**Background**
We sell teaching kits online to schools and parents. Pupils aged about ten and up build with studded toy bricks, then program what they have built. We need a small quadcopter that takes those bricks, so that a class can build it, fly it, program it and repair it. Most returns of flying toys come from a broken limb or a dead battery, and from parts damaged in the post.

**Goals**
- Carry 10 g of bricks and hover for 0.16 h on a charge.
- Offer at least 25 studs on top, and pin holes on both sides and below.
- Hold its place indoors, send a live forward picture, and answer its radio at 50 m.
- Let a pupil change the battery, and any part that a bump may break, without tools.
- Keep walls, furniture and fingers off the blades from the sides in touches and slow bumps.

**Constraints**
- Volume: 30,000 a year. It is a middle-priced product: cost matters, but a return costs more than a sturdier part.
- Size, ready to fly: at most 230 mm wide, 205 mm long and 65 mm high. Mass without bricks: at most 150 g.
- Brick interface: studs 4.8 mm across and 1.7 mm high on an 8 mm grid; holes for 4.8 mm pins, also at 8 mm.
- Loads: a landing on one foot at ten times its weight, and a thumb pressing a brick onto the top with 30 N.
- Programs are loaded through a micro-USB port. Batteries are charged in a separate cradle, which is another project.
- A blocked rotor must lose power, and holding the power button must stop all rotors, even when a pupil's program hangs.
- Use is indoors and dry.

# The design

**What the craft has to carry**

1. *Loads.* I budget 126 g. With 10 g of bricks each rotor holds 136 / 4 = 34 g. I want about twice that at full throttle, for climbing and steering. My tally of the pieces comes to 133 g, so a 10 g landing gives 10 × 0.133 × 9.81 = 13 N on one foot. The top takes 30 N from a thumb, and each motor mount 0.85 N, the thrust of a fresh battery with no throttle limit.

**Fitting four rotors round a brick-sized body**

2. *Arms.* Each arm is a five-hole brick beam, 39.8 × 7.8 × 7.8 mm, pinned under a two-hole lug on the fuselage. A one-piece frame has fewer parts, but one broken arm would send the whole craft back. Here the pupil replaces one beam.

3. *Sweep.* The arms lean 20° from the cross axis, which puts the motors 96.3 mm apart along the craft and 112 mm across. Straight across, front and rear motors would stand 67.2 mm apart and their 75 mm propellers would collide. At 45° the craft with its guards would be about 215 mm long, over the 205 mm limit.

4. *Drive.* Each 75 mm propeller sits directly on a brushed coreless motor, 10 × 20 mm. Hover needs about 2 mN·m against 3 rated, and full throttle 4.4 mN·m, which is the motor's peak. I estimate 70 g of thrust there, so 280 / 136 = 2.1 times the loaded weight, or 2.0 times at the tally's mass. On a fresh battery a motor would draw 2.5 A, which gives 2.5 × 2.2 = 5.5 mN·m, above that peak, so fixed firmware limits the throttle to 2 A. Even that must stay brief. Brushless motors last longer, but each needs a three-phase driver. A brushed one needs one switch, and its press fit lets it be replaced. The motor's two sintered sleeves carry the shaft. There is no gearbox, brake or encoder; a gyroscope closes the loop.

5. *Supply.* Two 600 mAh lithium polymer cells in series give 7.4 V and 8.3 A at full throttle, within the 10 A of the battery contacts. A fresh battery would come up to that, but for the throttle limit. One cell would need 16.6 A for the same power.

**A battery that is also the building plate**

6. *Studs.* The battery forms most of the roof and carries 24 studs. The camera block in front carries 8 more on the same grid. A fixed deck above the battery would add the height and mass of a second roof. The price is that bricks bridging block and battery must be removed first.

7. *Battery lock.* Two toes go under the camera block, two feet go under lips at the tail, and a latch holds the rear. The battery slides back 6.8 mm and lifts off. The controller's contact blades reach 3.8 mm into the case, so the slide frees them. The latch is a tongue of the deck, 11 mm wide, 2.4 mm thick and 25.5 mm long. Pressed 2.1 mm to its stop it strains by 1.5 × 2.4 × 2.1 / 25.5² = 1.2%, against about 1.5% for PC-ABS that is bent often. The slots beside it still end in sharp corners, which raise the strain there and must be rounded.

**Keeping things off the blades**

8. *Guards.* One rail runs round the outside of each pair of rotors, at least 4 mm from the blade tips and level with them. Closed rings at the same distance would stand in the way of the battery as it slides back. Each guard snaps onto two motor holders by C-clips, so it comes off for posting and is replaced by hand.

**Landing on one foot**

9. *Load path.* The foot stands under the outer side of the motor sleeve, and three pads press on the sleeve's rim. The holder passes the load to the beam. At the beam's middle hole the moment is 13 × 32.7 = 425 N·mm. With about 86 mm⁴ there, the stress is 425 × 3.9 / 86 = 19 MPa. The hole about doubles that at its edge, to 38 MPa, against a yield of about 50 MPa for PC-ABS.

10. *Pins.* The beam levers on the outer edge of the lug, 12 mm from the inner pin and 4 mm from the next. The moment is 13 × 36.7 = 477 N·mm, so the inner pin is pulled with 477 / (12 + 4²/12) = 36 N. The motor holder levers on the inner edge of its own lug, and pulls its outer pin with 13 × 28.6 / (11.9 + 3.9²/11.9) = 28 N. The same pins must come out by hand, so their lips have sloping backs. This is the joint that I trust least.

**Sensing, radio and stopping**

11. *Electronics.* One four-layer board, 58.6 × 36.2 × 1.0 mm, lies in the lower shell. A downward optical flow camera holds position indoors. An 8 MP camera looks out of the nose, and its Wi-Fi module is soldered under the board, over grilles in the belly. The radio's quarter-wave wire stands in the camera block, clear of the cells.

12. *Stops without a program.* One comparator resets the controller when the button is held for 3 s, another when a motor draws over 3.5 A. A blocked rotor would take about 9 A. The motor switches then fall open by themselves.

13. *Leads.* The motor wires run under the beam in the trough of the landing base, with 1.25 mm of height for 0.8 mm wire. They leave by a notch and loop up to keyed two-pole plugs in the fuselage's sides. The camera lead has slack, so that it can be plugged in while the shells lie apart.

**Making**

- At 30,000 a year, moulds pay for every plastic piece. Shells, beams, holders, landing bases, guards and battery case are PC-ABS, for toughness in thin walls. Most of their walls have 0.6 to 0.7° of draft.
- The lower shell is 1.2 mm thick and the upper 1.0 mm. Slides form their side ports and side holes.
- Pins are acetal, which springs and slides. Propellers are clarified PP, 0.72 mm thick toward the tips. Lamp windows are milky PC.
- The foam pads are die-cut. The boards are etched and populated.
- Bought: motors, cells, cameras, video module, connectors, switch, aerial and eight tapping screws.

**Assembly**

1. Lay the button and flow camera in the lower shell; screw down the finished controller and plug in the flow camera.
2. Fit lamp windows, hood with camera, and barometer foam to the upper shell. Plug in the camera, close the shells and drive four screws from below.
3. Join lugs, beams and holders with 16 pins.
4. Push on the guards, then press in the motors and propellers. At home a guard goes on last, one clip at a time.
5. Plug in the leads, lay them under the beams and press on the landing bases.
6. Solder the cells to the pack board, lower them into the tray, add the foam pad and weld the lid. Slide the battery on.

For service, guards, landing bases, pins, beams, propellers and battery are meant to come off by hand.

**Check against the brief**

- Size: met, 209 × 184 × 57 mm against 230 × 205 × 65 mm.
- Mass: met as modelled, 126 g budgeted and 133 g by tally, of the 150 g allowed; to be checked again with the new cells and guards.
- Bricks: met, 32 studs where 25 are asked for, 4.8 mm across and 1.7 mm high, with ten side holes and four belly holes of 4.85 mm for the 4.8 mm pins, all spaced in steps of 8 mm.
- Payload 10 g: to be tested; the thrust is an estimate, and if the new cells bring the craft to 150 g it is only 280 / 160 = 1.75 times the loaded weight. If that climbs and steers too weakly, the craft needs stronger motors.
- Hover 0.16 h: missed. 4.44 Wh / 27 W = 0.164 h for the motors alone at 128 g. With up to 1.65 W of electronics it is 0.155 h. At 133 g with 10 g of bricks the motors need about 27 × (143 / 128)^1.5 = 32 W, which leaves 0.13 h, less with a reserve in the cells. At the full 150 g the flight takes 0.16 × (27 × (160 / 128)^1.5 + 1.65) = 6.3 Wh, and cells like these, grown from 29.6 g by the 17 g to spare, hold 4.44 × 46.6 / 29.6 = 7.0 Wh, a tenth more, which a reserve, a larger case and the new guards use up. The battery needs larger cells that also store more per gram; if none fit within the 150 g, other parts must become lighter.
- Landing: to be tested. At 150 g the beam reaches 38 × 150 / 133 = 43 MPa, below its yield, but the weld lines at its holes may be weaker; if it cracks there, it needs a tougher grade. The pulls of 36 and 28 N on the pins are unproven, and at 150 g they grow by 150 / 133, to 41 and 32 N. If a pin lets go, the backs of its lips must be steeper.
- Thumb, 30 N: to be tested. The lid may sag 0.6 mm, which would use up nearly half of the 1.3 mm kept for swollen cells. The case therefore has 0.6 mm of room above that, and the camera block is as high. The sag would take all of that room and leave nothing for tolerances, so if the lid touches a swollen cell, its roof must be made stiffer.
- Guarding: missed at nose and tail, to be tested at the sides. An estimated 4 to 7 N of level push brings the rail to the blades, and about 7 N up or down at its end makes a strut yield. Should a touch or slow bump do either, the struts must be thicker. It will not survive a crash at full speed. At nose and tail the rails end 42.5 mm from the centre line, and inboard of that a finger can reach the blades from the front or rear. Nose and tail each need a guard of their own, fitted to the fuselage by hand, that closes the way in between the rails and the fuselage; its shape has to be worked out against the battery's slide and the camera's view.
- Radio at 50 m, position hold and live picture: to be tested.
- Changes without tools: met for the battery; to be tested for the clipped, pinned and pressed parts, whose pull-off forces are not yet measured.
- Stops: to be tested. With tolerances the trip may lie at 2.7 A, close above the 2.3 to 2.5 A that a rotor would draw on a fresh battery with no throttle limit. That draw would also lie above the motor's 2 A peak, and reach the motor plug's 2.5 A rating and, with four rotors, the 10 A of the battery's fuse and contacts. Below about 3.5 / 9 = 39% throttle, a blocked rotor may draw too little to trip at all. Fixed firmware beneath the pupil's program therefore reads the battery's voltage and sets the throttle so that every running motor gets between 3.7 and 7.4 V on average. At 7.4 V a turning one draws 2 A. At 3.7 V a blocked one takes 9 × 3.7 / 7.4 = 4.5 A, and hover, at 7.4 × 17 / 32 + 7.4 / 9 = 4.8 V, lies well above that limit. A hot winding takes less, so the test must show that it still trips a comparator whose tolerance lies high.
- Battery protection: missed. At full throttle its chip may reach 85 °C, its limit. The pack board needs protection switches of lower resistance, and their heat and cut-off current worked out anew.
- Micro-USB: to be tested; the socket's mouth lies 1.2 mm behind the wall's outer face, so a plug with a thick grip may not go fully home. In that case the socket must move outward. Cost: not costed.
- Post: not shown; the packing has still to be designed, and drop-tested with the kit in it.

The model below doesn't yet have the guards at nose and tail, the larger cells with their case, the new protection switches, or round ends to the latch's slots. These four hold up its release; the throttle limits are firmware, and must be in before a pupil flies.

design.py (build123d, millimetres) builds the pieces and their assembly, and ends with product, the parts list, where each made piece names the folder of its shop programs. Its other words: bodies: what moves as one, the first standing still; joins: how the copies of a body hold; joints: a tree, each at 0 in the pose drawn; after: joints that move first; lifts_off: kept on by its weight, or free to be pulled out; stops: copies that meet at the end of a range; followers: pushed along until they touch; cables: drawn only; order: each copy with the way it comes from, and how far; show: about six seconds of the product at work; limbs: a latch, tab or flap that bends as part of its piece; yearly: how many are made in a year; spec: the ratings, loads, sizes and flows of such a product; drives: what moves each axis; tools: tool points with their payload; balances: it walks, flies, swims or balances. Part 1 of 2:

FILE: design.py
"""Brick-compatible teaching quadcopter. The nose points to -x, the USB port to -y."""

import math

from build123d import *

# Heights count from the belly of the fuselage, which stands BELLY above the floor.
BELLY = 20.8
DRAFT, LEAST_DRAFT = 0.7, 0.6
SHUT_OFF = 3  # lean of a window's edge, and of the mould behind it, where steel shuts on steel
WALL = 1.0
SLIP, RUN = 0.1, 0.2  # play on each side of what is set in place, and of what slides

# Toy-brick standard: studs, pin holes, beams and pins, moulded to 0.02 as bricks are
PITCH = 8
STUD_D, STUD_H, STUD_BORE = 4.8, 1.7, 3.0
HOLE_D, SINK_D, SINK_H = 4.85, 6.2, 0.8
BEAM_W, BEAM_H, BEAM_HOLES = 7.8, 7.8, 5  # wide enough for the rims of the counterbores to fill
RING_D, WEB_W, WEB_DEPTH = 7.0, 5.6, 0.8
PIN_D, PIN_BORE, PIN_LIP, PIN_COLLAR = 4.8, 3.0, 5.2, 6.0
PIN_SLOT_W, PIN_SLOT_L, PIN_RIBS_D, PIN_LIP_W = 1.4, 6.4, 4.92, 3.0
LIP_ROOM_D = PIN_LIP + 3 * SLIP  # behind a hole, for the lips of a pin to spring out

# Arms: x runs outward from the innermost pin
ROOT_X, ROOT_Y, SWEEP = 33.6, 16, 20
ARM_L = 42.6
ROTOR_X = ROOT_X + ARM_L * math.sin(math.radians(SWEEP))
ROTOR_Y = ROOT_Y + ARM_L * math.cos(math.radians(SWEEP))
CORNERS = {"front left": (-1, -1), "front right": (-1, 1), "rear right": (1, 1), "rear left": (1, -1)}

# Coreless motor, size 1020
MOTOR_D, MOTOR_L, MOTOR_TOP = 10, 20, 15.6
SHAFT_D, SHAFT_OUT = 1.0, 6.5
CAN_WALL, STEM_D, STEM_L, BUSH_D, BUSH_L, CAP_L = 0.5, 3.0, 14.5, 2.2, 2.0, 2.0
MAGNET_D, CUP_ID, CUP_OD = 7.2, 7.6, 8.6
VENT_D, VENT_R = 1.0, 3.4

# Motor holder
SLEEVE_D, SEAT_D, SEAT_GRIP, SEAT_RIBS = 12.2, 9.94, 9.9, 6
CATCH_Z, CATCH_H = 4.0, 2.4
CATCH = [(0, 6.0), (0.6, 6.35), (3.3, 6.35), (4.6, 5.4), (4.3, 4.1)]  # along and across the arm: a sloping back, a flat, and a ramp for the clip's lip
KEY_X, KEY_L, KEY_W = 3.0, 2.6, 1.0

# Landing base
TROUGH_RIM, TROUGH_BOTTOM, TROUGH_WALL, TROUGH_PLAY = -7.0, -10.0, 0.95, SLIP
PEG_LIP, PEG_SLOT, PEG_SLOT_L, PEG_WAIST_R = 5.4, 1.0, 5.2, 2.22
PEG_WINDOW_W, PEG_WINDOW_IN, PEG_WINDOW_OUT = 2.8, 1.5, 3.8  # under each barb, from the peg's axis
BARB_Z, BARB_RAMP = -0.65, 58  # crest of the barbs, and the slope of their backs from the peg's axis
FOOT_W, FOOT_TIP_W, FOOT_T, FOOT_TIP_T = 10.4, 8.6, 2.4, 1.4
RIB_PLACES = (1, 3.5, 6, 8.5, 23.5, 26, 28.5, 31)
NOTCH_W, PAD_ANGLE = 3.0, 65

# Propeller: radius, leading edge, trailing edge, height of the leading edge, drop to the trailing edge, greatest thickness
# The blades are of clarified PP, and toward their tips no thinner than it fills
HUB_D, HUB_H, HUB_GAP, HUB_FLATS = 5.8, 7.8, 1.0, 0.93
BLADE = [(1.6, 1.5, -1.5, 4.6, 1.5, 1.4), (5.5, 2.9, -3.9, 4.9, 3.0, 1.2), (9.5, 3.7, -6.0, 5.0, 3.9, 1.05), (13, 3.6, -6.3, 5.0, 3.6, 0.95),
         (17, 3.4, -5.3, 5.0, 2.8, 0.9), (21, 3.2, -3.9, 5.0, 2.1, 0.85), (28, 2.8, -2.2, 5.0, 1.3, 0.75), (33, 2.5, -2.0, 5.0, 1.0, 0.72), (37.4, 2.3, -2.2, 5.0, 0.9, 0.72)]
NOSE_SHARE, TAIL_SHARE, TRAILING_T = 0.2, 0.4, 0.2
BLADE_ANGLES = {"front left": -31, "front right": 39, "rear right": -31, "rear left": 35}

# Guard: the origin lies midway between its two clips, y points away from the fuselage
RAIL_END, RAIL_TIP, RAIL_CORNER, RAIL_APEX, WAIST_X, WAIST_Y = 90.8, -13.5, 26, 49.5, 14, 29.8
RAIL_T, RAIL_H, RAIL_Z, RAIL_BEND, RAIL_PARTING = 2.2, 4.4, 19.4, 13, 0.6
STRUT_FORK, STRUT_FORK_Z, STRUT_END_Z = 4.9, -2.5, 17
STRUTS = ((12.3, 42), (110.4, 37.6))  # heading and length from the fork
STRUT_W, STRUT_ROOT_H, STRUT_H, STRUT_PARTING, STUB_L, STUB_H = 2.0, 4.0, 2.8, 0.5, 2.2, 3.7
BRACE_R, BRACE_T, BRACE_H = 16.3, 1.2, 2.0
CLIP_PRELOAD = 0.3  # the free clip is so much narrower than the sleeve
CLIP_ID, CLIP_OD, CLIP_Z0, CLIP_Z1, CLIP_WRAP = SLEEVE_D - CLIP_PRELOAD, 15, -1.0, 8.7, 109
CLIP_LIP_R, CLIP_LIP_TURN, FLANGE_ID = 3.5, 58, 10.8

# Fuselage
NOSE, TAIL, HALF_W, NOSE_R, TAIL_R = -39.6, 37.2, 19.6, 11.5, 3.4
SEAM, DECK, LEDGE, NOSE_LEDGE, ROOF = 7.0, 13.8, 14.9, 13.6, 34.1
BLOCK_FRONT, BLOCK_BACK, BLOCK_HALF, BLOCK_FACE_HALF, BLOCK_SHOULDER = -38.2, -18.7, 15.0, 11.6, -31.5
STUD_X0, BLOCK_ROWS, BATTERY_ROWS, STUD_COLUMNS = -30, 2, 6, 4
SIDE_HOLE_XS, SIDE_HOLE_Z = [-0.9 + k * PITCH for k in range(-2, 3)], 10.4
BELLY_HOLES = [(x, y) for x in (-17.6, 14.4) for y in (-2 * PITCH, 2 * PITCH)]
LUG_W, BELLY_BOSS_D, PAN = 8.0, 7.0, 1.2  # PAN: wall and floor of the lower shell
LAMP_FRONT, LAMP_STEP, LAMP_BACK = -8.8, 19.2, 33.6
LAMP_IN = BLOCK_HALF + 0.05
GATE_TAB_X, GATE_TAB_W, GATE_TAB_T, GATE_TAB_TOP = 28, 2.4, 1.2, DECK - WALL - RUN
EAR_FRONT, EAR_TOP, EAR_OUT = 26, 18.6, 18.6
LIP_FRONT, LIP_BACK, LIP_BOTTOM, LIP_IN = 29.6, 35.1, 15.8, 14.0
LIP_RAMP_L, LIP_RAMP_H = 3.2, 1.4
LATCH_W, LATCH_SLOT, THUMB_BOTTOM = 11, 1.0, 9.1
LATCH_T, LATCH_X, LATCH_H = 2.4, 33.4, 1.2
DECK_RIB_XS, DECK_RIB_T, DECK_RIB_BOTTOM = [x - PITCH / 2 for x in SIDE_HOLE_XS[-2:]], 1.2, 9.0  # between the side holes
LATCH_ROOT = DECK_RIB_XS[-1] + DECK_RIB_T / 2
SCREWS = [(x, y) for x in (-33.4, 33.4) for y in (-9.8, 9.8)]
SCREW_D, SCREW_L, SCREW_SEAT, SCREW_BOSS_D, SCREW_WELL_D = 1.7, 6, 3.4, 3.5, 3.7
FLOW_X, FLOW_WINDOW_D, FLOW_W, FLOW_H = -34.2, 6.4, 7.0, 4.3
LABEL_X, LABEL_L, LABEL_W = -22.6, 14.6, 24
DIMPLES = ((-9.2, -15.4), (-4.0, 15.4))
GRILLES = ((-6.6, -2.1, 9.5), (12.2, -3.5, 15.5))  # centre and side
GRILLE_SLOT, GRILLE_PITCH = 1.0, 2.1
BUTTON_AT, BUTTON_D, BUTTON_TAIL = (26.4, 2), 4.2, (4.2, 1.8)
SWITCH_H, SWITCH_TRAVEL = 2.6, 0.25
PILOT_AT = (21.8, 3.6)

# Camera hood: the origin is the middle of the lens surround
LENS_X, LENS_Z = -39.0, 20.2
HOOD_W, HOOD_R, HOOD_WALL, HOOD_BACK, HOOD_PEAK, HOOD_CHIN = 20.6, 4.6, 1.5, 3.4, -5.2, -2.3
SURROUND_D, BARREL_D, CAMERA_W = 13.4, 7.0, 8.5
PIP_AT, PIP_D, PIP_H, PIP_HOLE_D = (3.7, -3.7), 1.4, 0.3, 2.2

# Flight controller and what stands on it
BOARD_Z, BOARD_T, BOARD_HALF_L, BOARD_HALF_W = 5.0, 1.0, 29.3, 18.1
BOARD_SCREWS = [(-4.9, -15.4), (-4.9, 15.4), (26.4, -8.4), (26.4, 9.2)]
BOARD_SCREW_D, BOARD_SCREW_L = 1.4, 4
VIDEO_AT, VIDEO_L, VIDEO_W, VIDEO_T = (2, -1), 27, 20, 0.8
POSTS = [(-26.5, y) for y in (-7.5, 7.5)]
POST_D = 2.0
MOTOR_PORT_X = {-1: -24.7, 1: 25.9}
PORT_X, PORT_Y, USB_Y = 3.8, 18.15, 18.35
WAY, SOCKET_H, SOCKET_DEPTH, PLUG_GRIP, PLUG_TIGHT = 1.25, 3.5, 5.5, 1.2, 0.01  # wire-to-board sockets of 1.25 pitch
USB_W, USB_H, USB_DEPTH = 7.5, 2.5, 5.0  # micro-USB B receptacle
HEADER_X, HEADER_T, HEADER_W, BLADE_Z, BLADE_PITCH, BLADE_OUT = -21.4, 3.0, 11, 17.2, 2.0, 5
VIDEO_SOCKET_AT, FLOW_SOCKET_X = (-22, 9.1), -29.4
BUTTON_TRAVEL = BOARD_Z - SWITCH_H - PAN - WALL + SWITCH_TRAVEL  # free play first, so that the switch never rests pressed
BAROMETER_AT, FOAM_W, FOAM_H = (-11, 0), 8, 7.8  # free sizes; the foam is squeezed by a quarter between the sensor and the deck
ANTENNA_AT, ANTENNA_RISE, ANTENNA_TOP, ANTENNA_D = (-26.5, -11.2), 25.4, 6, 0.6

# Battery
PACK_FRONT, PACK_BACK, PACK_HALF, PACK_SEAM, PACK_WALL, PACK_TAIL_R = BLOCK_BACK, 36.2, 14.85, 24, 0.9, 3.5
RECESS_FRONT, RECESS_RAMP, RECESS_TOP, RECESS_IN, PACK_FOOT_TOP = 19.6, 3.2, 18.5, 13.85, LIP_BOTTOM - RUN
PACK_EDGE, PACK_SLIDE, PACK_FOOT_FRONT = 0.7, 6.8, 30.3
WELD_RIDGE_H, WELD_RIDGE_ANGLE = 0.4, 60
TOE_Y, TOE_W, TOE_L, TOE_H = 10.5, 3.0, 1.6, 1.4
CELL_L, CELL_W, CELL_T, CELL_X = 42, 25.5, 8.2, -10.5
CELL_ROOM = 2.0  # over the stack: 0.1 for its two tapes, 8% for swelling, and 0.6 for the lid to sag under a thumb
LID_ROOF_T = ROOF - (DECK + PACK_WALL + 2 * CELL_T + CELL_ROOM)
PACK_BOARD_X, PACK_BOARD_W, PACK_BOARD_H = -13.6, 27.4, 16.2  # its edges centre the socket between the walls of the tray
PACK_SOCKET_W, PACK_SOCKET_H = 11.6, 4.6
TAB_Y, TAB_W, TAB_T, TAB_L, TAB_SLOT = 9.5, 4, 0.2, 4, 0.6
CELL_TABS = [(y, (k + 0.5) * CELL_T) for k in range(2) for y in (-TAB_Y, TAB_Y)]
PAD_T, PAD_W, PAD_H, PAD_CORNER = 5, 22, 6.5, 1  # free sizes; the pad is squeezed by a quarter behind the cells
PAD_Z = PACK_SEAM - 1 - PAD_H / 2  # wholly in the tray, clear of the weld


def prism(plan, z0, z1, lean=DRAFT):
    """The plan at z0, carried to z1 with its sides leaning in by the draft."""
    with BuildPart() as solid:
        for face in plan.faces():
            face = face if face.normal_at().Z * (z1 - z0) > 0 else -face
            extrude(Pos(Z=z0) * face, abs(z1 - z0), taper=lean)
    return solid.part


def peg(d, z0, z1, lean=DRAFT):
    """A round boss or core pin of diameter d at z0."""
    tip = d / 2 - abs(z1 - z0) * math.tan(math.radians(lean))
    with BuildPart() as solid:
        with BuildSketch(Plane.XZ):
            Polygon((0, z0), (d / 2, z0), (tip, z1), (0, z1), align=None)
        revolve(axis=Axis.Z)
    return solid.part


def slab(x0, x1, y0, y1, z0, z1):
    """A block between two corners."""
    return Solid.make_box(abs(x1 - x0), abs(y1 - y0), abs(z1 - z0), Plane((min(x0, x1), min(y0, y1), min(z0, z1))))


def oblong(x0, x1, y0, y1, r=0):
    """A rectangle between two corners."""
    with BuildSketch() as plan:
        with Locations(((x0 + x1) / 2, (y0 + y1) / 2)):
            RectangleRounded(abs(x1 - x0), abs(y1 - y0), r) if r else Rectangle(abs(x1 - x0), abs(y1 - y0))
    return plan.sketch


def strip(x0, x1, w):
    """A round-ended strip along x, between the centres x0 and x1."""
    with BuildSketch() as plan:
        with Locations(((x0 + x1) / 2, 0)):
            SlotCenterToCenter(x1 - x0, w)
    return plan.sketch


def side_profile(points, y0, y1):
    """An outline of (x, z) points, carried across from y0 to y1."""
    with BuildPart() as solid:
        with BuildSketch(Plane.XZ.offset(-y0)):
            Polygon(*points, align=None)
        extrude(amount=abs(y1 - y0), dir=(0, y1 - y0, 0))
    return solid.part


def pin_hole(length=BEAM_H, sinks=2):
    """The toy-brick pin hole from z = 0 upward, counterbored at one or both ends; it is narrowest where its two core pins meet."""
    waist = length / 2 if sinks == 2 else length
    mouth = HOLE_D / 2 + (waist - SINK_H) * math.tan(math.radians(LEAST_DRAFT))
    near = [(0, 0), (SINK_D / 2, 0), (SINK_D / 2 - 0.03, SINK_H), (mouth, SINK_H)]
    far = [(r, length - z) for r, z in near[::-1]] if sinks == 2 else [(0, length)]
    with BuildPart() as hole:
        with BuildSketch(Plane.XZ):
            Polygon(*near, (HOLE_D / 2, waist), *far, align=None)
        revolve(axis=Axis.Z)
    return hole.part


def web_pocket(depth=WEB_DEPTH):
    """The waisted pocket between two pin holes, from z = 0 upward."""
    with BuildPart() as pocket:
        add(prism(oblong(-PITCH / 4, PITCH / 4, -WEB_W / 2, WEB_W / 2), 0, depth, 1))
        with GridLocations(PITCH, 0, 2, 1):
            add(peg(RING_D, 0, depth, -1), mode=Mode.SUBTRACT)
    return pocket.part


def lug_cuts(first, holes):
    """A row of pin holes along x with the pockets between them, for a beam's height."""
    cuts = [Pos(first + k * PITCH) * pin_hole() for k in range(holes)]
    return cuts + [Pos(first + (k + 0.5) * PITCH) * face * web_pocket() for k in range(holes - 1) for face in (Pos(), Pos(Z=BEAM_H) * Rot(X=180))]


def studs(first_row, rows):
    """Hollow studs on the roof, on the grid that the camera block and the battery share."""
    with BuildPart() as stud:
        with Locations((0, 0, ROOF - 0.6)):
            Cylinder(STUD_D / 2, STUD_H + 0.6, align=(Align.CENTER, Align.CENTER, Align.MIN))
        with Locations((0, 0, ROOF + STUD_H)):
            Hole(STUD_BORE / 2, STUD_H)
        chamfer(stud.edges().group_by(Axis.Z)[-1].sort_by(SortBy.RADIUS)[-1], 0.15)
    return [Pos(STUD_X0 + (first_row + i) * PITCH, (k - (STUD_COLUMNS - 1) / 2) * PITCH) * stud.part for i in range(rows) for k in range(STUD_COLUMNS)]


def arm_place(sx, sy):
    """Where the arm of one corner starts, on the belly plane."""
    return Location((sx * ROOT_X, sy * ROOT_Y, 0), (0, 0, sy * (90 - sx * SWEEP)))


# Arms

def make_beam():
    with BuildPart() as beam:
        add(prism(strip(0, (BEAM_HOLES - 1) * PITCH, BEAM_W), 0, BEAM_H))
        add(lug_cuts(0, BEAM_HOLES), mode=Mode.SUBTRACT)
    return beam.part


def make_pin():
    end, lip, collar = BEAM_H - 0.05, BEAM_H - SINK_H + 0.03, SINK_H - 0.03
    half = [(PIN_COLLAR / 2, collar), (PIN_D / 2, collar), (PIN_D / 2, lip), (PIN_LIP / 2, lip + 0.28), (PIN_LIP / 2, lip + 0.36), (PIN_D / 2 - 0.05, end), (PIN_BORE / 2 + 0.08, end)]
    with BuildPart() as pin:
        with BuildSketch(Plane.XZ):
            Polygon((PIN_BORE / 2, 0), *[(r, -z) for r, z in half[::-1]], *half, align=None)
        revolve(axis=Axis.Z)
        for way in (-1, 1):
            with BuildSketch(Plane.XY.offset(way * lip)):
                Circle(PIN_COLLAR / 2)
                Circle(PIN_D / 2, mode=Mode.SUBTRACT)
                Rectangle(2 * PIN_COLLAR, PIN_LIP_W, mode=Mode.SUBTRACT)
            extrude(amount=way * SINK_H, mode=Mode.SUBTRACT)
        # A friction rib on each prong takes up the play in the hole
        with GridLocations(PIN_RIBS_D - 0.6, 0, 2, 1):
            Cylinder(0.3, 2 * lip - 1)
        with BuildSketch(Plane.XZ):
            with Locations((0, end), (0, -end)):
                SlotOverall(2 * PIN_SLOT_L, PIN_SLOT_W, rotation=90)
        extrude(amount=PIN_D, both=True, mode=Mode.SUBTRACT)
    return pin.part


def make_motor_holder():
    """The origin lies on the motor's axis, level with the underside of the lug."""
    first, ledge = 3 * PITCH - ARM_L, MOTOR_TOP - MOTOR_L
    with BuildPart() as holder:
        for z in (BEAM_H, -BEAM_H):
            add(peg(SLEEVE_D, CATCH_Z, z, LEAST_DRAFT))
        for z in (BEAM_H, 0):
            add(prism(strip(first, 0, BEAM_W), CATCH_Z, z))
        # Two catches that stand in the windows of the guard's clip
        with BuildSketch(Plane.XY.offset(CATCH_Z)):
            Polygon(*CATCH[::-1], align=None)
            mirror(about=Plane.XZ)
        extrude(amount=CATCH_H, taper=LEAST_DRAFT)
        # Motor seat: straight crush ribs grip the 10 mm can, between a lead-in and a ledge
        with BuildSketch(Plane.XZ):
            mouth = SEAT_D / 2 + (BEAM_H - ledge) * math.tan(math.radians(LEAST_DRAFT))
            Polygon((0, ledge), (SEAT_D / 2, ledge), (mouth, BEAM_H - 0.3), (mouth + 0.2, BEAM_H), (0, BEAM_H), align=None)
        revolve(axis=Axis.Z, mode=Mode.SUBTRACT)
        with PolarLocations(0, SEAT_RIBS):
            add(side_profile([(SEAT_GRIP / 2, ledge), (SEAT_GRIP / 2, BEAM_H - 2), (mouth + 0.05, BEAM_H - 0.8), (mouth + 0.05, ledge)], -0.4, 0.4))
        add(peg(SEAT_D - 0.2, -BEAM_H, ledge - WALL), mode=Mode.SUBTRACT)
        # The ledge is open for the leads, and slotted for the key of the landing base
        with BuildSketch(Plane.XY.offset(ledge)):
            Circle(SEAT_D / 2 - 0.9)
            split(bisect_by=Plane.YZ.offset(0.4), keep=Keep.BOTTOM)
            with Locations((KEY_X, 0)):
                Rectangle(KEY_L + 0.2, KEY_W + 0.2)
        extrude(amount=-WALL, mode=Mode.SUBTRACT)
        add(lug_cuts(first, 2), mode=Mode.SUBTRACT)
    return holder.part


def trough_plan(grow):
    """The outline of the beam and the motor sleeve, grown all round."""
    with BuildSketch() as plan:
        add(strip(0, ARM_L, BEAM_W + 2 * grow))
        with Locations((ARM_L, 0)):
            Circle(SLEEVE_D / 2 + grow)
        fillet([v for v in plan.vertices() if ARM_L - SLEEVE_D / 2 < v.X < ARM_L - 1], 3 - grow)
    return plan.sketch


def foot_section(z, r, thick, wide):
    """A level cut through the curved foot."""
    with BuildSketch(Plane.XY.offset(z)) as cut:
        with Locations((ARM_L, 0)):
            Circle(r)
        with Locations((ARM_L - thick, 0)):
            Circle(r, mode=Mode.SUBTRACT)
        with Locations((ARM_L + r, 0)):
            Rectangle(2 * r, wide, mode=Mode.INTERSECT)
        fillet(cut.vertices(), 0.5)
    return cut.sketch


def lead_notch():
    return slab(-BEAM_W, -BEAM_W / 2 + 0.6, -NOTCH_W / 2, NOTCH_W / 2, TROUGH_BOTTOM + TROUGH_WALL, 0)


def split_peg():
    """The peg for the beam's middle hole: four prongs, two of them barbed. The backs of the barbs are ramps, so that a hand pulls the base off."""
    floor, inner = TROUGH_BOTTOM + TROUGH_WALL, PIN_BORE / 2 + 0.1
    foot = BARB_Z - (PEG_LIP / 2 - PEG_WAIST_R) / math.tan(math.radians(BARB_RAMP))
    with BuildPart() as barbs:
        with BuildSketch(Plane.XZ):
            Polygon((inner, foot), (PEG_WAIST_R, foot), (PEG_LIP / 2, BARB_Z), (PEG_LIP / 2, BARB_Z + 0.05), (PIN_D / 2 - 0.1, -0.05), (inner, -0.05), align=None)
        revolve(axis=Axis.Z)
        add(Compound(barb_ways(0)), mode=Mode.INTERSECT)
    with BuildPart() as post:
        add(peg(PIN_D + 0.06, floor, -0.05, LEAST_DRAFT))
        add(peg_windows(), mode=Mode.SUBTRACT)
        add(barbs.part)
        add(peg(PIN_BORE - 0.2, 0, floor), mode=Mode.SUBTRACT)
        add([Rot(Z=turn) * prism(oblong(-PIN_D, PIN_D, -PEG_SLOT / 2 - 0.07, PEG_SLOT / 2 + 0.07), 0, -PEG_SLOT_L) for turn in (0, 90)], mode=Mode.SUBTRACT)
    return post.part


def barb_ways(top):
    """Two wedges that taper from the underside of the trough up to the width of the barbs."""
    way = prism(oblong(PEG_WINDOW_IN, PEG_WINDOW_OUT, -PEG_WINDOW_W / 2, PEG_WINDOW_W / 2), TROUGH_BOTTOM, top, SHUT_OFF)
    return [Rot(Z=turn) * way for turn in (45, 225)]


def peg_windows():
    """The two windows through which the steel for the barbs comes up, along the backs of their prongs."""
    with BuildPart() as windows:
        add(barb_ways(BARB_Z))
        add(peg(2 * PEG_WAIST_R, TROUGH_BOTTOM, 0, -LEAST_DRAFT), mode=Mode.SUBTRACT)
    return list(windows.solids())


def make_landing_base():
    floor, rim, middle = TROUGH_BOTTOM + TROUGH_WALL, TROUGH_PLAY + TROUGH_WALL + 0.05, 2 * PITCH
    r = SLEEVE_D / 2 + rim
    with BuildPart() as base:
        add(prism(trough_plan(rim), TROUGH_RIM, TROUGH_BOTTOM))
        fillet(base.edges().group_by(Axis.Z)[0], 0.6)
        loft([foot_section(TROUGH_RIM, r + 0.06, FOOT_T + 0.9, FOOT_W + 1.6), foot_section(TROUGH_BOTTOM - 2, r - 0.06, FOOT_T, FOOT_W - 0.6),
              foot_section(-BELLY + 1, r - 0.28, FOOT_TIP_T, FOOT_TIP_W), foot_section(-BELLY, r - 0.42, FOOT_TIP_T - 0.2, FOOT_TIP_W - 1.4)], ruled=True)
        add(prism(trough_plan(TROUGH_PLAY), TROUGH_RIM, floor), mode=Mode.SUBTRACT)
        # Ribs hold the beam clear of the leads, which leave by the notch at the inner end
        add([slab(x - 0.45, x + 0.45, side * (BEAM_W / 2 - 1), side * (BEAM_W / 2 + 0.3), floor, -BEAM_H) for x in RIB_PLACES for side in (-1, 1)])
        add(lead_notch(), mode=Mode.SUBTRACT)
        # Three pads pass the foot's load straight into the rim of the motor sleeve
        add([Pos(ARM_L) * Rot(Z=turn) * slab(SEAT_D / 2 - 0.2, SLEEVE_D / 2 + 0.4, -0.6, 0.6, floor, -BEAM_H) for turn in (-PAD_ANGLE, 0, PAD_ANGLE)])
        add(prism(oblong(ARM_L + KEY_X - KEY_L / 2, ARM_L + KEY_X + KEY_L / 2, -KEY_W / 2 - 0.05, KEY_W / 2 + 0.05), floor, MOTOR_TOP - MOTOR_L - 0.3))
        add([Pos(middle) * window for window in peg_windows()], mode=Mode.SUBTRACT)
        add(Pos(middle) * split_peg())
    return base.part


def camber_line(r, lead, trail, high, drop, hand):
    """Five points of the middle of the blade at radius r, from the leading to the trailing edge."""
    return [Vector(r, hand * (lead + (trail - lead) * f), high - drop * f + 0.14 * (lead - trail) * f * (1 - f)) for f in (0, 0.25, 0.5, 0.75, 1)]


def aerofoil(row, hand):
    """One section of the blade on its camber line: an elliptic nose, and a tail that tapers to a thin edge."""
    middle, thick = Edge.make_spline(camber_line(*row[:-1], hand)), row[-1]
    stations = [f * (1 - TRAILING_T / 2 / middle.length) for f in (0.012, 0.05, 0.12, 0.25, 0.5, 0.7, 0.85, 1)]
    noses = [math.sqrt(1 - max(0, 1 - f / NOSE_SHARE) ** 2) for f in stations]
    tails = [max(0, 1 - (stations[-1] - f) / TAIL_SHARE) ** 2 for f in stations]
    halves = [(thick * nose - (thick - TRAILING_T) * tail) / 2 for nose, tail in zip(noses, tails)]
    upper, lower = ([middle @ f + (middle % f).cross(Vector(way * hand, 0, 0)) * half for f, half in zip(stations, halves)] for way in (1, -1))
    with BuildLine() as outline:
        Spline(*upper)
        ThreePointArc(upper[-1], middle @ 1, lower[-1])
        Spline(*lower[::-1])
        ThreePointArc(lower[0], middle @ 0, upper[0])
    return Face(outline.wire())


def propeller(hand):
    """Two blades on a domed hub; hand 1 turns anticlockwise, seen from above."""
    sections = [aerofoil(row, hand) for row in BLADE]
    with BuildPart() as prop:
        blade = loft(sections)
        add(Rot(Z=180) * blade)
        with BuildSketch(Plane.XZ):
            with BuildLine():
                Polyline((0, HUB_H), (0, 0), (HUB_D / 2 - 0.35, 0), (HUB_D / 2, 2.2), (HUB_D / 2, 5))
                Spline((HUB_D / 2, 5), (HUB_D / 2 - 0.8, HUB_H - 0.75), (0, HUB_H), tangents=((0, 1), (-1, 0)))
            make_face()
        revolve(axis=Axis.Z)
        # The 1 mm shaft bottoms in a bore with three flats, 0.07 tight, which centre and grip it and give way without splitting the hub
        with BuildSketch():
            Circle(SHAFT_D / 2 + SLIP)
            RegularPolygon(HUB_FLATS / 2, 3, major_radius=False, mode=Mode.INTERSECT)
        extrude(amount=SHAFT_OUT - HUB_GAP, mode=Mode.SUBTRACT)
        add(peg(SHAFT_D + 0.6, 0, 0.45, 40), mode=Mode.SUBTRACT)
    return prop.part


def make_propeller_ccw():
    return propeller(1)


def make_propeller_cw():
    return propeller(-1)


# Guard

def rail_corners():
    half = [(WAIST_X, WAIST_Y), (ROTOR_X, RAIL_APEX), (RAIL_END, RAIL_CORNER), (RAIL_END, RAIL_TIP)]
    return [(-x, y) for x, y in half[::-1]] + half


def bar_section(plane, wide, high, parting, lean=0.05):
    """A bar that is widest at its parting line, with a small round below and a full one on top."""
    with BuildSketch(plane) as cut:
        with BuildLine():
            top = wide / 2 - lean * (high - parting)
            Line((parting - wide / 2, 0), (wide / 2 - parting, 0))
            RadiusArc((wide / 2 - parting, 0), (wide / 2, parting), -parting)
            Line((wide / 2, parting), (top, high - 0.7))
            RadiusArc((top, high - 0.7), (top - 0.7, high), -0.75)
            Line((top - 0.7, high), (0.7 - top, high))
            RadiusArc((0.7 - top, high), (-top, high - 0.7), -0.75)
            Line((-top, high - 0.7), (-wide / 2, parting))
            RadiusArc((-wide / 2, parting), (parting - wide / 2, 0), -parting)
        make_face()
    return cut.sketch


def strut_spot(strut, share):
    """A point on the underside of a strut of the clip at +x."""
    heading, length = strut
    flat = Vector(length * share, 0).rotate(Axis.Z, heading)
    return Vector(ROTOR_X, STRUT_FORK, STRUT_FORK_Z + (STRUT_END_Z - STRUT_FORK_Z) * share) + flat


def strut_plane(lift=0):
    """The slope on which both struts and the brace lie."""
    fork = strut_spot(STRUTS[0], 0)
    a, b = (strut_spot(strut, 1) - fork for strut in STRUTS)
    return Plane(fork + Vector(0, 0, lift), x_dir=a, z_dir=a.cross(b))


def clip_place():
    return Location((ROTOR_X, 0, 0), (0, 0, 90 - SWEEP))


def clip_plan():
    """The C-clip about the origin before its bore is cut, open toward -x, with a flared lip at each end."""
    inside = CLIP_ID - 0.35
    r, thick = (CLIP_OD + inside) / 4, (CLIP_OD - inside) / 2
    with BuildSketch() as plan:
        with BuildLine() as middle:
            bow = CenterArc((0, 0), r, -CLIP_WRAP, 2 * CLIP_WRAP)
            JernArc(bow @ 1, bow % 1, CLIP_LIP_R, -CLIP_LIP_TURN)
            JernArc(bow @ 0, -(bow % 0), CLIP_LIP_R, CLIP_LIP_TURN)
        SlotArc(middle.wire(), thick)
    return plan.sketch


def clip_window(side):
    """The window for one catch of the clip at +x, through the full thickness of its cheek."""
    corners = [Vector(x, side * y).rotate(Axis.Z, 90 - SWEEP) for x, y in CATCH]
    x0, x1, y0, y1 = (pick(tuple(p)[k] for p in corners) + play for k in (0, 1) for pick, play in ((min, -SLIP), (max, SLIP)))
    # The outer window is cored from outside, and the inner one through the mouth of the clip
    x1, y1 = (CLIP_OD / 2 + 1, y1) if side < 0 else (x1, CLIP_OD / 2)
    return Pos(ROTOR_X) * slab(x0, x1, min(y0, 0), y1, CATCH_Z - SLIP, CATCH_Z + CATCH_H + SLIP)


def clip():
    with BuildPart() as solid:
        add(prism(clip_plan(), CLIP_Z0, CLIP_Z1, LEAST_DRAFT))
        # The bore follows the sleeve's taper above the catches, and has a low bead at its foot, so that it grips at both ends
        with BuildSketch(Plane.XZ):
            r = CLIP_ID / 2
            Polygon((0, CLIP_Z0), (r, CLIP_Z0), (r - 0.04, 0), (r + 0.05, 0.6), (r - 0.04, BEAM_H), (0, BEAM_H), align=None)
        revolve(axis=Axis.Z, mode=Mode.SUBTRACT)
        # A flange lies on the rim of the sleeve, round the outer half of the motor can
        with BuildPart():
            add(peg(CLIP_ID + 1, BEAM_H, CLIP_Z1))
            add(prism(strip(-CLIP_ID, 0, FLANGE_ID), BEAM_H, CLIP_Z1, -2), mode=Mode.SUBTRACT)
        # The lips are rounded off on top
        with BuildSketch(Plane.XZ):
            with BuildLine():
                lips = clip_plan().bounding_box().min.X - 0.1
                Polyline((lips, CLIP_Z1 - 3), (lips - 1, CLIP_Z1 - 3), (lips - 1, CLIP_Z1 + 1), (lips + 3, CLIP_Z1 + 1), (lips + 3, CLIP_Z1))
                RadiusArc((lips + 3, CLIP_Z1), (lips, CLIP_Z1 - 3), -3.1)
            make_face()
        extrude(amount=CLIP_OD, both=True, mode=Mode.SUBTRACT)
    return solid.part


def guard_fork():
    """One clip with its two struts and the brace between them."""
    with BuildPart() as brace:
        with BuildSketch():
            with Locations((ROTOR_X, 0)):
                Circle(BRACE_R + BRACE_T / 2)
                Circle(BRACE_R - BRACE_T / 2, mode=Mode.SUBTRACT)
            Polygon(*[tuple(p)[:2] for p in (strut_spot(STRUTS[0], 0), strut_spot(STRUTS[0], 1), strut_spot(STRUTS[1], 1))], align=None, mode=Mode.INTERSECT)
        extrude(amount=RAIL_Z)
        split(bisect_by=strut_plane(0.3), keep=Keep.TOP)
        split(bisect_by=strut_plane(0.3 + BRACE_H), keep=Keep.BOTTOM)
    with BuildPart() as fork:
        for strut in STRUTS:
            way = Vector(1, 0).rotate(Axis.Z, strut[0])
            end = strut_spot(strut, 1)
            stations = ((strut_spot(strut, 0.02), STRUT_ROOT_H, 0.05), (strut_spot(strut, 0.9), STRUT_H, 0.05), (end, STUB_H, 0), (end + way * STUB_L, STUB_H, 0))
            loft([bar_section(Plane(spot, x_dir=way.rotate(Axis.Z, 90), z_dir=way), STRUT_W, high, STRUT_PARTING, lean) for spot, high, lean in stations], ruled=True)
        split(bisect_by=Plane.XY.offset(CLIP_Z0), keep=Keep.TOP)
        add(Pos(ROTOR_X) * peg(CLIP_ID + 1, CLIP_Z0, CLIP_Z1, 0), mode=Mode.SUBTRACT)
        add(brace.part)
        add(clip_place() * clip())
        add([clip_window(side) for side in (-1, 1)], mode=Mode.SUBTRACT)
    return fork.part


def make_guard():
    with BuildPart() as guard:
        with BuildLine(Plane.XY.offset(RAIL_Z)) as path:
            FilletPolyline(*rail_corners(), radius=RAIL_BEND)
        sweep(bar_section(Plane((-RAIL_END, RAIL_TIP, RAIL_Z), x_dir=(-1, 0, 0), z_dir=(0, 1, 0)), RAIL_T, RAIL_H, RAIL_PARTING), path.wire())
        # Both ends of the rail are rounded off on top
        with BuildSketch(Plane.YZ):
            with Locations((RAIL_TIP + 1.2, RAIL_Z + RAIL_H)):
                Rectangle(4.4, 6.8)
            with Locations((RAIL_TIP + 3.4, RAIL_Z + RAIL_H - 3.4)):
                Circle(3.45, mode=Mode.SUBTRACT)
        extrude(amount=RAIL_END + RAIL_T, both=True, mode=Mode.SUBTRACT)
        fork = guard_fork()
        add([fork, fork.mirror(Plane.YZ)])
    return guard.part


# Fuselage

def hull_plan(inset=0):
    with BuildSketch() as plan:
        add(oblong(NOSE + inset, TAIL - inset, inset - HALF_W, HALF_W - inset))
        fillet(plan.vertices().group_by(Axis.X)[0], NOSE_R - inset)
        fillet(plan.vertices().group_by(Axis.X)[-1], TAIL_R - inset)
    return plan.sketch


def block_plan(inset=0):
    front, back, half = BLOCK_FRONT + inset, BLOCK_BACK - inset, BLOCK_HALF - inset
    side = [(back, half), (BLOCK_SHOULDER + inset / 4, half), (front, BLOCK_FACE_HALF - 0.6 * inset)]
    with BuildSketch() as plan:
        Polygon(*side, *[(x, -y) for x, y in side[::-1]], align=None)
        fillet(plan.vertices().group_by(Axis.X)[1], 9 - inset)
        fillet(plan.vertices().group_by(Axis.X)[0], 2.2 - inset)
        fillet(plan.vertices().group_by(Axis.X)[-1], 0.6)
    return plan.sketch


def socket_width(ways):
    return (ways - 1) * WAY + 3


def side_ports():
    """Place, side and width of the openings for the motor plugs and the expansion plug."""
    return [(MOTOR_PORT_X[sx], sy, socket_width(2)) for sx, sy in CORNERS.values()] + [(PORT_X, 1, socket_width(4))]


def usb_plan(grow=0):
    """The keyed outline of a micro-USB shell, with its wide side on y = 0."""
    half = [(USB_W / 2, 0), (USB_W / 2, -1.5), (USB_W / 2 - 0.9, -USB_H)]
    with BuildSketch() as plan:
        Polygon(*[(-x, y) for x, y in half], *half[::-1], align=None)
        fillet(plan.vertices(), 0.5)
        if grow:
            offset(amount=grow)
    return plan.sketch


def button_plan(grow=0):
    with BuildSketch() as plan:
        Circle(BUTTON_D / 2 + grow)
        add(oblong(-BUTTON_TAIL[1] / 2 - grow, BUTTON_TAIL[1] / 2 + grow, 0, BUTTON_TAIL[0] + grow, 0.4))
    return plan.sketch


def grille_plan(side):
    """Slanted slots in a square, with a bar across them."""
    with BuildSketch() as plan:
        with Locations(Rot(Z=45)):
            with GridLocations(0, GRILLE_PITCH, 1, 2 * int(side * 0.62 / GRILLE_PITCH) + 1):
                Rectangle(2 * side, GRILLE_SLOT)
        RectangleRounded(side, side, 1, mode=Mode.INTERSECT)
        Rectangle(1.2, 3 * GRILLE_PITCH if side < 12 else 5 * GRILLE_PITCH, rotation=45, mode=Mode.SUBTRACT)
    return plan.sketch


def side_openings(side):
    """The ports in one side of the lower shell."""
    inner, outer = HALF_W - PAN - 0.3, HALF_W + 2
    openings = [slab(x - w / 2 - 0.15, x + w / 2 + 0.15, side * inner, side * outer, BOARD_Z - SOCKET_H, BOARD_Z + 0.2) for x, y, w in side_ports() if y == side]
    with BuildPart() as usb:
        extrude(Plane.XZ.offset(inner) * Pos(PORT_X, BOARD_Z - 0.2) * usb_plan(RUN), outer - inner, dir=(0, -1, 0))
    return openings + [usb.part] * (side < 0)


def lower_room():
    """The inside of the lower shell, rounded along the floor with half its wall."""
    with BuildPart() as room:
        add(prism(hull_plan(PAN), SEAM, PAN))
        fillet(room.edges().group_by(Axis.Z)[0], PAN / 2)
    return room.part


def make_lower_shell():
    with BuildPart() as shell:
        add(prism(hull_plan(), SEAM, 0))
        fillet(shell.edges().group_by(Axis.Z)[0], 0.4)
        add(lower_room(), mode=Mode.SUBTRACT)
        # A two-hole lug at each corner
        for corner in CORNERS.values():
            add([arm_place(*corner) * prism(strip(0, PITCH, LUG_W), SEAM, z, LEAST_DRAFT) for z in (0, BEAM_H)])
            add((arm_place(*corner) * prism(strip(0, PITCH, LUG_W + 0.15), WALL / 2, SEAM, LEAST_DRAFT)) & prism(hull_plan(WALL / 2), SEAM, 0))
        # Bosses for add-ons under the belly, for the shell screws and for the board
        with Locations(*BELLY_HOLES):
            add(peg(BELLY_BOSS_D, WALL / 2, SEAM))
        with Locations(*SCREWS):
            add(peg(SCREW_WELL_D + 2.6, WALL / 2, BOARD_Z))
        with Locations(*BOARD_SCREWS, *POSTS):
            add(peg(3.8, WALL / 2, BOARD_Z))
        # Two posts locate the flight controller
        with Locations(*POSTS):
            add([peg(POST_D, BOARD_Z, SEAM), peg(POST_D - 0.1, SEAM, SEAM + 0.6, 30)])
        # Seat of the flow camera
        add([slab(FLOW_X - 2, FLOW_X + 2, side * (FLOW_W / 2 + SLIP), side * (FLOW_W / 2 + 1.4), WALL / 2, PAN + 2.5) for side in (-1, 1)])
        for corner in CORNERS.values():
            add([arm_place(*corner) * cut for cut in lug_cuts(0, 2)], mode=Mode.SUBTRACT)
        with Locations(*BELLY_HOLES):
            add(pin_hole(SEAM, 1), mode=Mode.SUBTRACT)
        with Locations(*SCREWS):
            add([peg(SCREW_WELL_D, 0, SCREW_SEAT), peg(SCREW_D + 0.3, SCREW_SEAT, BOARD_Z, 0)], mode=Mode.SUBTRACT)
        with Locations(*BOARD_SCREWS):
            add(peg(0.8 * BOARD_SCREW_D, BOARD_Z, PAN), mode=Mode.SUBTRACT)
        # The belly: label field, two dimples, flow window, pressure hole, pilot light, button, grilles
        with BuildSketch():
            with Locations((LABEL_X, 0)):
                RectangleRounded(LABEL_L, LABEL_W, 1)
        extrude(amount=0.1, mode=Mode.SUBTRACT)
        with Locations(*DIMPLES):
            add(peg(2.8, 0, 0.1), mode=Mode.SUBTRACT)
        with BuildSketch():
            for place, d in (((FLOW_X, 0), FLOW_WINDOW_D), ((0.8, 0), 3), (PILOT_AT, 1.6)):
                with Locations(place):
                    Circle(d / 2)
            with Locations(BUTTON_AT):
                add(button_plan(0.2))
            for x, y, side in GRILLES:
                with Locations((x, y)):
                    add(grille_plan(side))
        extrude(amount=PAN, mode=Mode.SUBTRACT)
        add(side_openings(-1) + side_openings(1), mode=Mode.SUBTRACT)
        # The wall is relieved where the USB socket comes down to its port
        add(prism(oblong(PORT_X - USB_W / 2 - RUN, PORT_X + USB_W / 2 + RUN, 1 - USB_Y, -USB_Y - RUN - 0.05), SEAM, BOARD_Z - USB_H - 0.4), mode=Mode.SUBTRACT)
    return shell.part


def hood_plan(grow=0):
    return oblong(-HOOD_W / 2 - grow, HOOD_W / 2 + grow, -HOOD_W / 2 - grow, HOOD_W / 2 + grow, HOOD_R + grow)


def nose_slope(drop=0):
    """What is taken off the ledge so that it falls toward the nose."""
    return side_profile([(NOSE - 1, NOSE_LEDGE - drop), (BLOCK_BACK - 5, LEDGE - drop), (BLOCK_BACK - 5, LEDGE + 1), (NOSE - 1, LEDGE + 1)], -HALF_W - 1, HALF_W + 1)


def lamp_seat(side):
    """The room for a lamp window: a rebate in the ledge, and an opening in the side."""
    return [slab(LAMP_FRONT - RUN, EAR_FRONT + 0.05, side * (BLOCK_HALF - 0.1), side * (HALF_W + 1), DECK, LEDGE + 1),
            prism(oblong(LAMP_STEP - 0.15, LAMP_BACK + 0.15, side * (HALF_W - WALL - 0.5), side * (HALF_W + 1)), SEAM, DECK + 0.05)]


def lug_notches():
    """The lugs of the lower shell pass under the corners of the upper one."""
    return [arm_place(*corner) * prism(strip(0, PITCH, LUG_W + 0.3), SEAM, BEAM_H + 0.4) for corner in CORNERS.values()]


def side_holes(side):
    """Five pin holes in one side, with shallow pockets between them."""
    inward = Plane((0, side * HALF_W, SIDE_HOLE_Z), x_dir=(1, 0, 0), z_dir=(0, -side, 0))
    return [inward * Pos(x) * pin_hole(BEAM_H - SINK_H + SLIP, 1) for x in SIDE_HOLE_XS] + [inward * Pos(x + PITCH / 2) * web_pocket(0.5) for x in SIDE_HOLE_XS[:-1]]


def side_barrels(side):
    """The row of barrels under the ledge that the side holes run through."""
    inner, outer, r = HALF_W - BEAM_H + SINK_H, HALF_W - WALL / 2, SIDE_HOLE_Z - SEAM - 0.05
    with BuildPart() as barrels:
        with BuildSketch(Plane.XZ):
            with Locations(*[(x, SIDE_HOLE_Z) for x in SIDE_HOLE_XS]):
                Circle(r)
            add(oblong(SIDE_HOLE_XS[0] - r, SIDE_HOLE_XS[-1] + r, SIDE_HOLE_Z, DECK - WALL / 2))
        extrude(amount=outer, dir=(0, side, 0))
        add(prism(oblong(NOSE, TAIL, side * inner, side * (HALF_W + 1)), DECK, SEAM), mode=Mode.INTERSECT)
        add(prism(oblong(SIDE_HOLE_XS[0], SIDE_HOLE_XS[-1], side * (outer - 1.2), side * outer), SIDE_HOLE_Z + 1, SEAM))
        # A rib carries the first barrel up the corner of the camera block
        add(prism(oblong(SIDE_HOLE_XS[0] - r - 0.3, BLOCK_BACK - 0.6, side * (inner - 0.3), side * (BLOCK_HALF - 0.6)), ROOF - WALL + 0.3, DECK - WALL, LEAST_DRAFT))
    return barrels.part


def pin_rooms(side):
    """Room for the end of a pin: behind each side hole, and over each belly hole, where it opens into the side hole above."""
    behind, r = HALF_W - BEAM_H + SINK_H, LIP_ROOM_D / 2
    rooms = [slab(x - r, x + r, side * (behind - SINK_H - RUN), side * behind, SIDE_HOLE_Z + 1, SIDE_HOLE_Z + r) for x in SIDE_HOLE_XS]
    for (x, y), above in zip([hole for hole in BELLY_HOLES if hole[1] * side > 0], (SIDE_HOLE_XS[0], SIDE_HOLE_XS[-1])):
        for half, top in ((PITCH / 2, BEAM_H + SLIP), (1.4, SIDE_HOLE_Z - 1)):
            with BuildPart() as room:
                add(Pos(x, y) * peg(LIP_ROOM_D, SEAM, top, 0))
                add(slab(above - half, above + half, 0, y + side * PIN_LIP / 2, SEAM, top), mode=Mode.INTERSECT)
            rooms.append(room.part)
    return rooms


def under_lip(y0, y1, low):
    """The way of a battery foot under its lip. The ramp presses the battery's tail down onto the latch as it slides home."""
    top = LIP_BOTTOM + LIP_RAMP_H
    with BuildPart() as way:
        # Its three open sides widen downward, into the window in the deck
        add(prism(oblong(LIP_FRONT, LIP_BACK, y0, math.copysign(HALF_W, y1)), top, low, -SHUT_OFF))
        add(side_profile([(LIP_FRONT - 1, low), (LIP_FRONT - 1, LIP_BOTTOM), (LIP_BACK - LIP_RAMP_L, LIP_BOTTOM), (LIP_BACK, top), (LIP_BACK + 1, top), (LIP_BACK + 1, low)], 0, y1), mode=Mode.INTERSECT)
    return way.part


def deck_openings():
    """Open from below: the way for the battery blades, a pocket for each toe, and a window under each lip."""
    low, openings = DECK - WALL - 0.5, []
    for side in (-1, 1):
        openings.append(slab(BLOCK_BACK - 2, BLOCK_BACK + 0.1, side * (TOE_Y - TOE_W / 2 - RUN), side * (TOE_Y + TOE_W / 2 + RUN), low, DECK + TOE_H + RUN))
        openings.append(under_lip(side * (LIP_IN - 0.2), side * (BLOCK_HALF + 0.05), low))
    return openings + [prism(oblong(BLOCK_BACK - 2, HEADER_X + HEADER_T / 2 + BLADE_OUT + 0.5, 0.5 - HEADER_W / 2, HEADER_W / 2 - 0.5), low, BLADE_Z + 1.8, SHUT_OFF)]


def hood_opening():
    with BuildPart() as opening:
        extrude(Plane.YZ.offset(NOSE - 2) * Pos(0, LENS_Z) * hood_plan(SLIP), LENS_X + HOOD_BACK - NOSE + 2, dir=(1, 0, 0))
    return opening.part

def latch_gap():
    """The gap in the tail wall in which the thumb plate moves."""
    return prism(oblong(TAIL - WALL - 1, TAIL + 2, -LATCH_W / 2 - LATCH_SLOT - 0.1, LATCH_W / 2 + LATCH_SLOT + 0.1), SEAM, DECK - WALL)


def upper_room(inset):
    """The inside of the upper shell, an inset within its outside, rounded under the deck and the roof with half the wall."""
    with BuildPart() as room:
        add(prism(hull_plan(inset), SEAM, DECK - inset))
        add(nose_slope(1.2 * inset), mode=Mode.SUBTRACT)
        walls = [face for face in room.faces() if abs(face.normal_at().Z) < 0.5]
        fillet([face.edges().sort_by(Axis.Z)[-1] for face in walls], WALL / 2)
        add(prism(block_plan(inset), DECK - 2, ROOF - inset))
        fillet(room.edges().group_by(Axis.Z)[-1], WALL / 2)
    return room.part


def ear(side):
    """The raised corner of the tail whose lip holds one foot of the battery down."""
    with BuildPart() as solid:
        for z, front, back, out in ((DECK - 0.5, EAR_FRONT + 0.1, TAIL - 1.2, EAR_OUT), (LEDGE + 0.6, EAR_FRONT + 0.3, TAIL - 1.3, EAR_OUT - 0.1),
                                    (EAR_TOP - 0.6, EAR_FRONT + 2.6, TAIL - 1.5, EAR_OUT - 1), (EAR_TOP, EAR_FRONT + 3.5, TAIL - 2.1, EAR_OUT - 1.6)):
            with BuildSketch(Plane.XY.offset(z)):
                add(oblong(front, back, side * (BLOCK_HALF + 0.02), side * out, 0.6))
        loft(ruled=True)
        add(slab(LIP_FRONT, LIP_BACK, side * LIP_IN, side * (BLOCK_HALF + 0.5), LIP_BOTTOM, RECESS_TOP - 0.2))
    return solid.part


def deck_rib(start, end):
    """A rib under the deck between two points of the plan, rounded at its root with half the wall."""
    ceiling, way = DECK - WALL, Vector(*end) - Vector(*start)
    root, top = DECK_RIB_T / 2, ceiling + WALL / 2
    tip = root - (ceiling - DECK_RIB_BOTTOM) * math.tan(math.radians(LEAST_DRAFT))
    half = [(tip, DECK_RIB_BOTTOM), (root, ceiling), (root + WALL, ceiling), (root + WALL, top)]
    with BuildPart() as rib:
        with BuildSketch(Plane(Vector(*start), x_dir=way.rotate(Axis.Z, 90), z_dir=way)) as section:
            Polygon(*half, *[(-u, z) for u, z in half[::-1]], align=None)
            fillet(section.vertices().group_by(Axis.Y)[1].sort_by(Axis.X)[1:3], WALL / 2)
        extrude(amount=way.length)
    return rib.part


def make_upper_shell():
    ceiling, block_ceiling = DECK - WALL, ROOF - WALL
    with BuildPart() as block:
        add(prism(block_plan(), DECK - 1.5, ROOF))
        fillet(block.edges().group_by(Axis.Z)[-1], 0.7)
    with BuildPart() as shell:
        add(prism(hull_plan(), SEAM, LEDGE))
        add([nose_slope(), slab(BLOCK_BACK - 1, TAIL + 1, -BLOCK_HALF, BLOCK_HALF, DECK, LEDGE + 1)], mode=Mode.SUBTRACT)
        add([block.part, ear(-1), ear(1)])
        add(upper_room(WALL), mode=Mode.SUBTRACT)
        add(studs(0, BLOCK_ROWS) + [side_barrels(-1), side_barrels(1)])
        # Two staggered fingers with lead-ins hold the top of the aerial
        for way, y in ((-1, ANTENNA_AT[1] + 1.5), (1, ANTENNA_AT[1] + 4.2)):
            finger = [(0, 0.3), (0, -2.3), (0.8, -3.6), (1.3, -3.6), (1.3, 0.3)]
            add(side_profile([(ANTENNA_AT[0] + way * (ANTENNA_D / 2 + x), block_ceiling + z) for x, z in finger], y, y + 1.5))
        # Two cross ribs tie the rows of barrels together; with two ribs between them they take the root of the latch
        add([deck_rib((x, 1 - BLOCK_HALF), (x, BLOCK_HALF - 1)) for x in DECK_RIB_XS])
        add([deck_rib((DECK_RIB_XS[0], y), (DECK_RIB_XS[-1], y)) for y in (-LATCH_W / 3, LATCH_W / 3)])
        # A rib on each side of the latch carries the deck past the lamp windows to the rear screw columns
        add([deck_rib((DECK_RIB_XS[-1], y), (x, y)) for x, y in SCREWS if x > 0])
        # Screw columns, each tied to the wall; the front pair is the stop of the hood
        for x, y in SCREWS:
            top = 0.3 + (block_ceiling if x < 0 else ceiling)
            tie = Location((x, y), (0, 0, math.copysign(116, y) if x < 0 else 0))
            add([Pos(x, y) * peg(SCREW_BOSS_D + 2 * (top - BOARD_Z) * math.tan(math.radians(LEAST_DRAFT)), top, BOARD_Z, LEAST_DRAFT),
                 tie * prism(oblong(0, 3.2, -1, 1), top, LEDGE - 2.6 if x < 0 else SEAM, LEAST_DRAFT)])
        with Locations(*[(x, y, BOARD_Z) for x, y in SCREWS]):
            add(peg(0.8 * SCREW_D, 0, SCREW_L - 0.4), mode=Mode.SUBTRACT)
        for side in (-1, 1):
            add(side_holes(side) + lamp_seat(side), mode=Mode.SUBTRACT)
            add(pin_rooms(side), mode=Mode.SUBTRACT)
        add(lug_notches() + deck_openings() + [hood_opening(), latch_gap()], mode=Mode.SUBTRACT)
        # Battery latch: a thick tongue of the deck that runs on through both cross ribs, with a hook and a ribbed thumb plate that bottoms on the lower shell
        add(slab(DECK_RIB_XS[0], TAIL, -LATCH_W / 2, LATCH_W / 2, DECK - LATCH_T, ceiling + 0.5))
        add([slab(LATCH_ROOT, TAIL + 1, side * LATCH_W / 2, side * (LATCH_W / 2 + LATCH_SLOT), ceiling - 1, LEDGE) for side in (-1, 1)], mode=Mode.SUBTRACT)
        add(side_profile([(LATCH_X, ceiling + 0.5), (LATCH_X, DECK + LATCH_H), (TAIL + 0.2, DECK + LATCH_H), (TAIL + 0.6, DECK), (TAIL + 0.6, ceiling + 0.5)], -LATCH_W / 2, LATCH_W / 2))
        add(prism(oblong(TAIL - 0.7, TAIL + 0.6, -LATCH_W / 2, LATCH_W / 2), ceiling + 0.5, THUMB_BOTTOM))
        add([slab(TAIL + 0.4, TAIL + 0.8, 0.3 - LATCH_W / 2, LATCH_W / 2 - 0.3, z, z + 0.7) for z in (THUMB_BOTTOM + 0.3 + 1.4 * k for k in range(3))])
    return shell.part


def make_lamp_window_left():
    with BuildPart() as window:
        add(slab(LAMP_FRONT, EAR_FRONT, -LAMP_IN, -HALF_W - 1, DECK, LEDGE))
        add(prism(oblong(LAMP_STEP, LAMP_BACK, 2 * WALL - HALF_W, -HALF_W - 1), DECK, SEAM))
        add(prism(hull_plan(), SEAM, LEDGE), mode=Mode.INTERSECT)
        add([prism(hull_plan(WALL + 0.15), SEAM, DECK), *lug_notches()], mode=Mode.SUBTRACT)
        # A tab behind the plate takes the gate, so that its scar stands free under the deck and off the clear faces
        add(prism(oblong(GATE_TAB_X - GATE_TAB_W / 2, GATE_TAB_X + GATE_TAB_W / 2, -LAMP_IN, WALL / 2 - HALF_W), GATE_TAB_TOP, GATE_TAB_TOP - GATE_TAB_T))
    return window.part


def make_lamp_window_right():
    with BuildPart() as window:
        add(mirror(make_lamp_window_left(), Plane.XZ))
    return window.part


def make_camera_hood():
    """Built looking along +z; x runs across the craft and y upward."""
    with BuildPart() as hood:
        add(prism(hood_plan(), -HOOD_BACK, 0.7))
        add(prism(hood_plan(-(HOOD_BACK + 0.7) * math.tan(math.radians(DRAFT))), 0.7, -HOOD_PEAK, 4))
        # The peak overhangs the lens; the cheeks sweep back to a shallow chin
        with BuildSketch(Plane.YZ):
            with BuildLine():
                top, low = HOOD_W / 2 - 1.2, -HOOD_CHIN
                Spline((top, -HOOD_PEAK), (3, low + 0.5), (-HOOD_W / 2 - 1, low), tangents=((-1, -0.9), (-1, 0)))
                Polyline((-HOOD_W / 2 - 1, low), (-HOOD_W / 2 - 1, 1 - HOOD_PEAK), (top, 1 - HOOD_PEAK), (top, -HOOD_PEAK))
            make_face()
        extrude(amount=HOOD_W, both=True, mode=Mode.SUBTRACT)
        add(prism(hood_plan(-HOOD_WALL + 0.2), 0.5 - HOOD_PEAK, 0, 7), mode=Mode.SUBTRACT)
        # Behind the lens wall: a rim, and a square seat that the camera is pushed into
        with BuildSketch(Plane.XY.offset(-HOOD_BACK)):
            add(hood_plan(-1.3))
            Rectangle(CAMERA_W + 2.7, CAMERA_W + 2.7, mode=Mode.SUBTRACT)
            Rectangle(CAMERA_W + 2 * SLIP, CAMERA_W + 2 * SLIP)
        extrude(amount=HOOD_BACK - 1.9, mode=Mode.SUBTRACT)
        add([peg(SURROUND_D + 2 * SLIP, 0, -0.9, 0), peg(BARREL_D + 2 * SLIP, 0, -HOOD_BACK, 0)], mode=Mode.SUBTRACT)
        # Room for the pip of the lens surround and the scar of its gate
        with Locations(PIP_AT):
            Hole(PIP_HOLE_D / 2)
    return hood.part


def make_lens_surround():
    with BuildPart() as ring:
        with BuildSketch(Plane.XZ):
            Polygon((BARREL_D / 2 + SLIP, -0.9), (SURROUND_D / 2, -0.9), (SURROUND_D / 2, 0), (SURROUND_D / 2 - 0.2, 0.2), (BARREL_D / 2 + 0.3, 0.2), (BARREL_D / 2 + SLIP, 0), align=None)
        revolve(axis=Axis.Z)
        # A pip on its back takes the gate
        with Locations((*PIP_AT, -0.9)):
            add(peg(PIP_D, 0, -PIP_H, 10))
    return ring.part


def make_power_button():
    with BuildPart() as button:
        add(prism(button_plan(), PAN, 0))
        # A flange keeps it in the shell and works the switch
        with BuildSketch(Plane.XY.offset(PAN)):
            Circle(BUTTON_D / 2 + 0.8)
            add(button_plan())
        extrude(amount=WALL)
    return button.part


# Battery

def pack_plan(inset=0):
    return oblong(PACK_FRONT + inset, PACK_BACK - inset, inset - PACK_HALF, PACK_HALF - inset, 0 if inset else PACK_EDGE)


def lid_cup(inset=0):
    """The outside of the lid, or with an inset the room in it; the tail end is rounded over."""
    with BuildPart() as cup:
        add(prism(oblong(PACK_FRONT + inset, PACK_BACK - inset, inset - PACK_HALF, PACK_HALF - inset), PACK_SEAM, ROOF - inset * LID_ROOF_T / PACK_WALL, LEAST_DRAFT))
        fillet(cup.edges().group_by(Axis.Z)[-1].sort_by(Axis.X)[-1], PACK_TAIL_R - inset)
        fillet([e for e in cup.edges() if e.center().Z > PACK_SEAM + 1], PACK_WALL / 2 if inset else PACK_EDGE)
    return cup.part


def weld_ridge(z):
    """The energy director along the middle of the tray's rim, standing on z. The ultrasonic weld melts it into the seam."""
    half = WELD_RIDGE_H * math.tan(math.radians(WELD_RIDGE_ANGLE / 2))
    with BuildPart() as ridge:
        add(prism(pack_plan(PACK_WALL / 2 - half - 0.01), z, z + WELD_RIDGE_H, WELD_RIDGE_ANGLE / 2))
        add(prism(pack_plan(PACK_WALL / 2 + half + 0.01), z, z + WELD_RIDGE_H, -WELD_RIDGE_ANGLE / 2), mode=Mode.SUBTRACT)
    return ridge.part


def make_battery_lid():
    with BuildPart() as lid:
        add(lid_cup())
        add(lid_cup(PACK_WALL), mode=Mode.SUBTRACT)
        add(studs(BLOCK_ROWS, BATTERY_ROWS))
    return lid.part
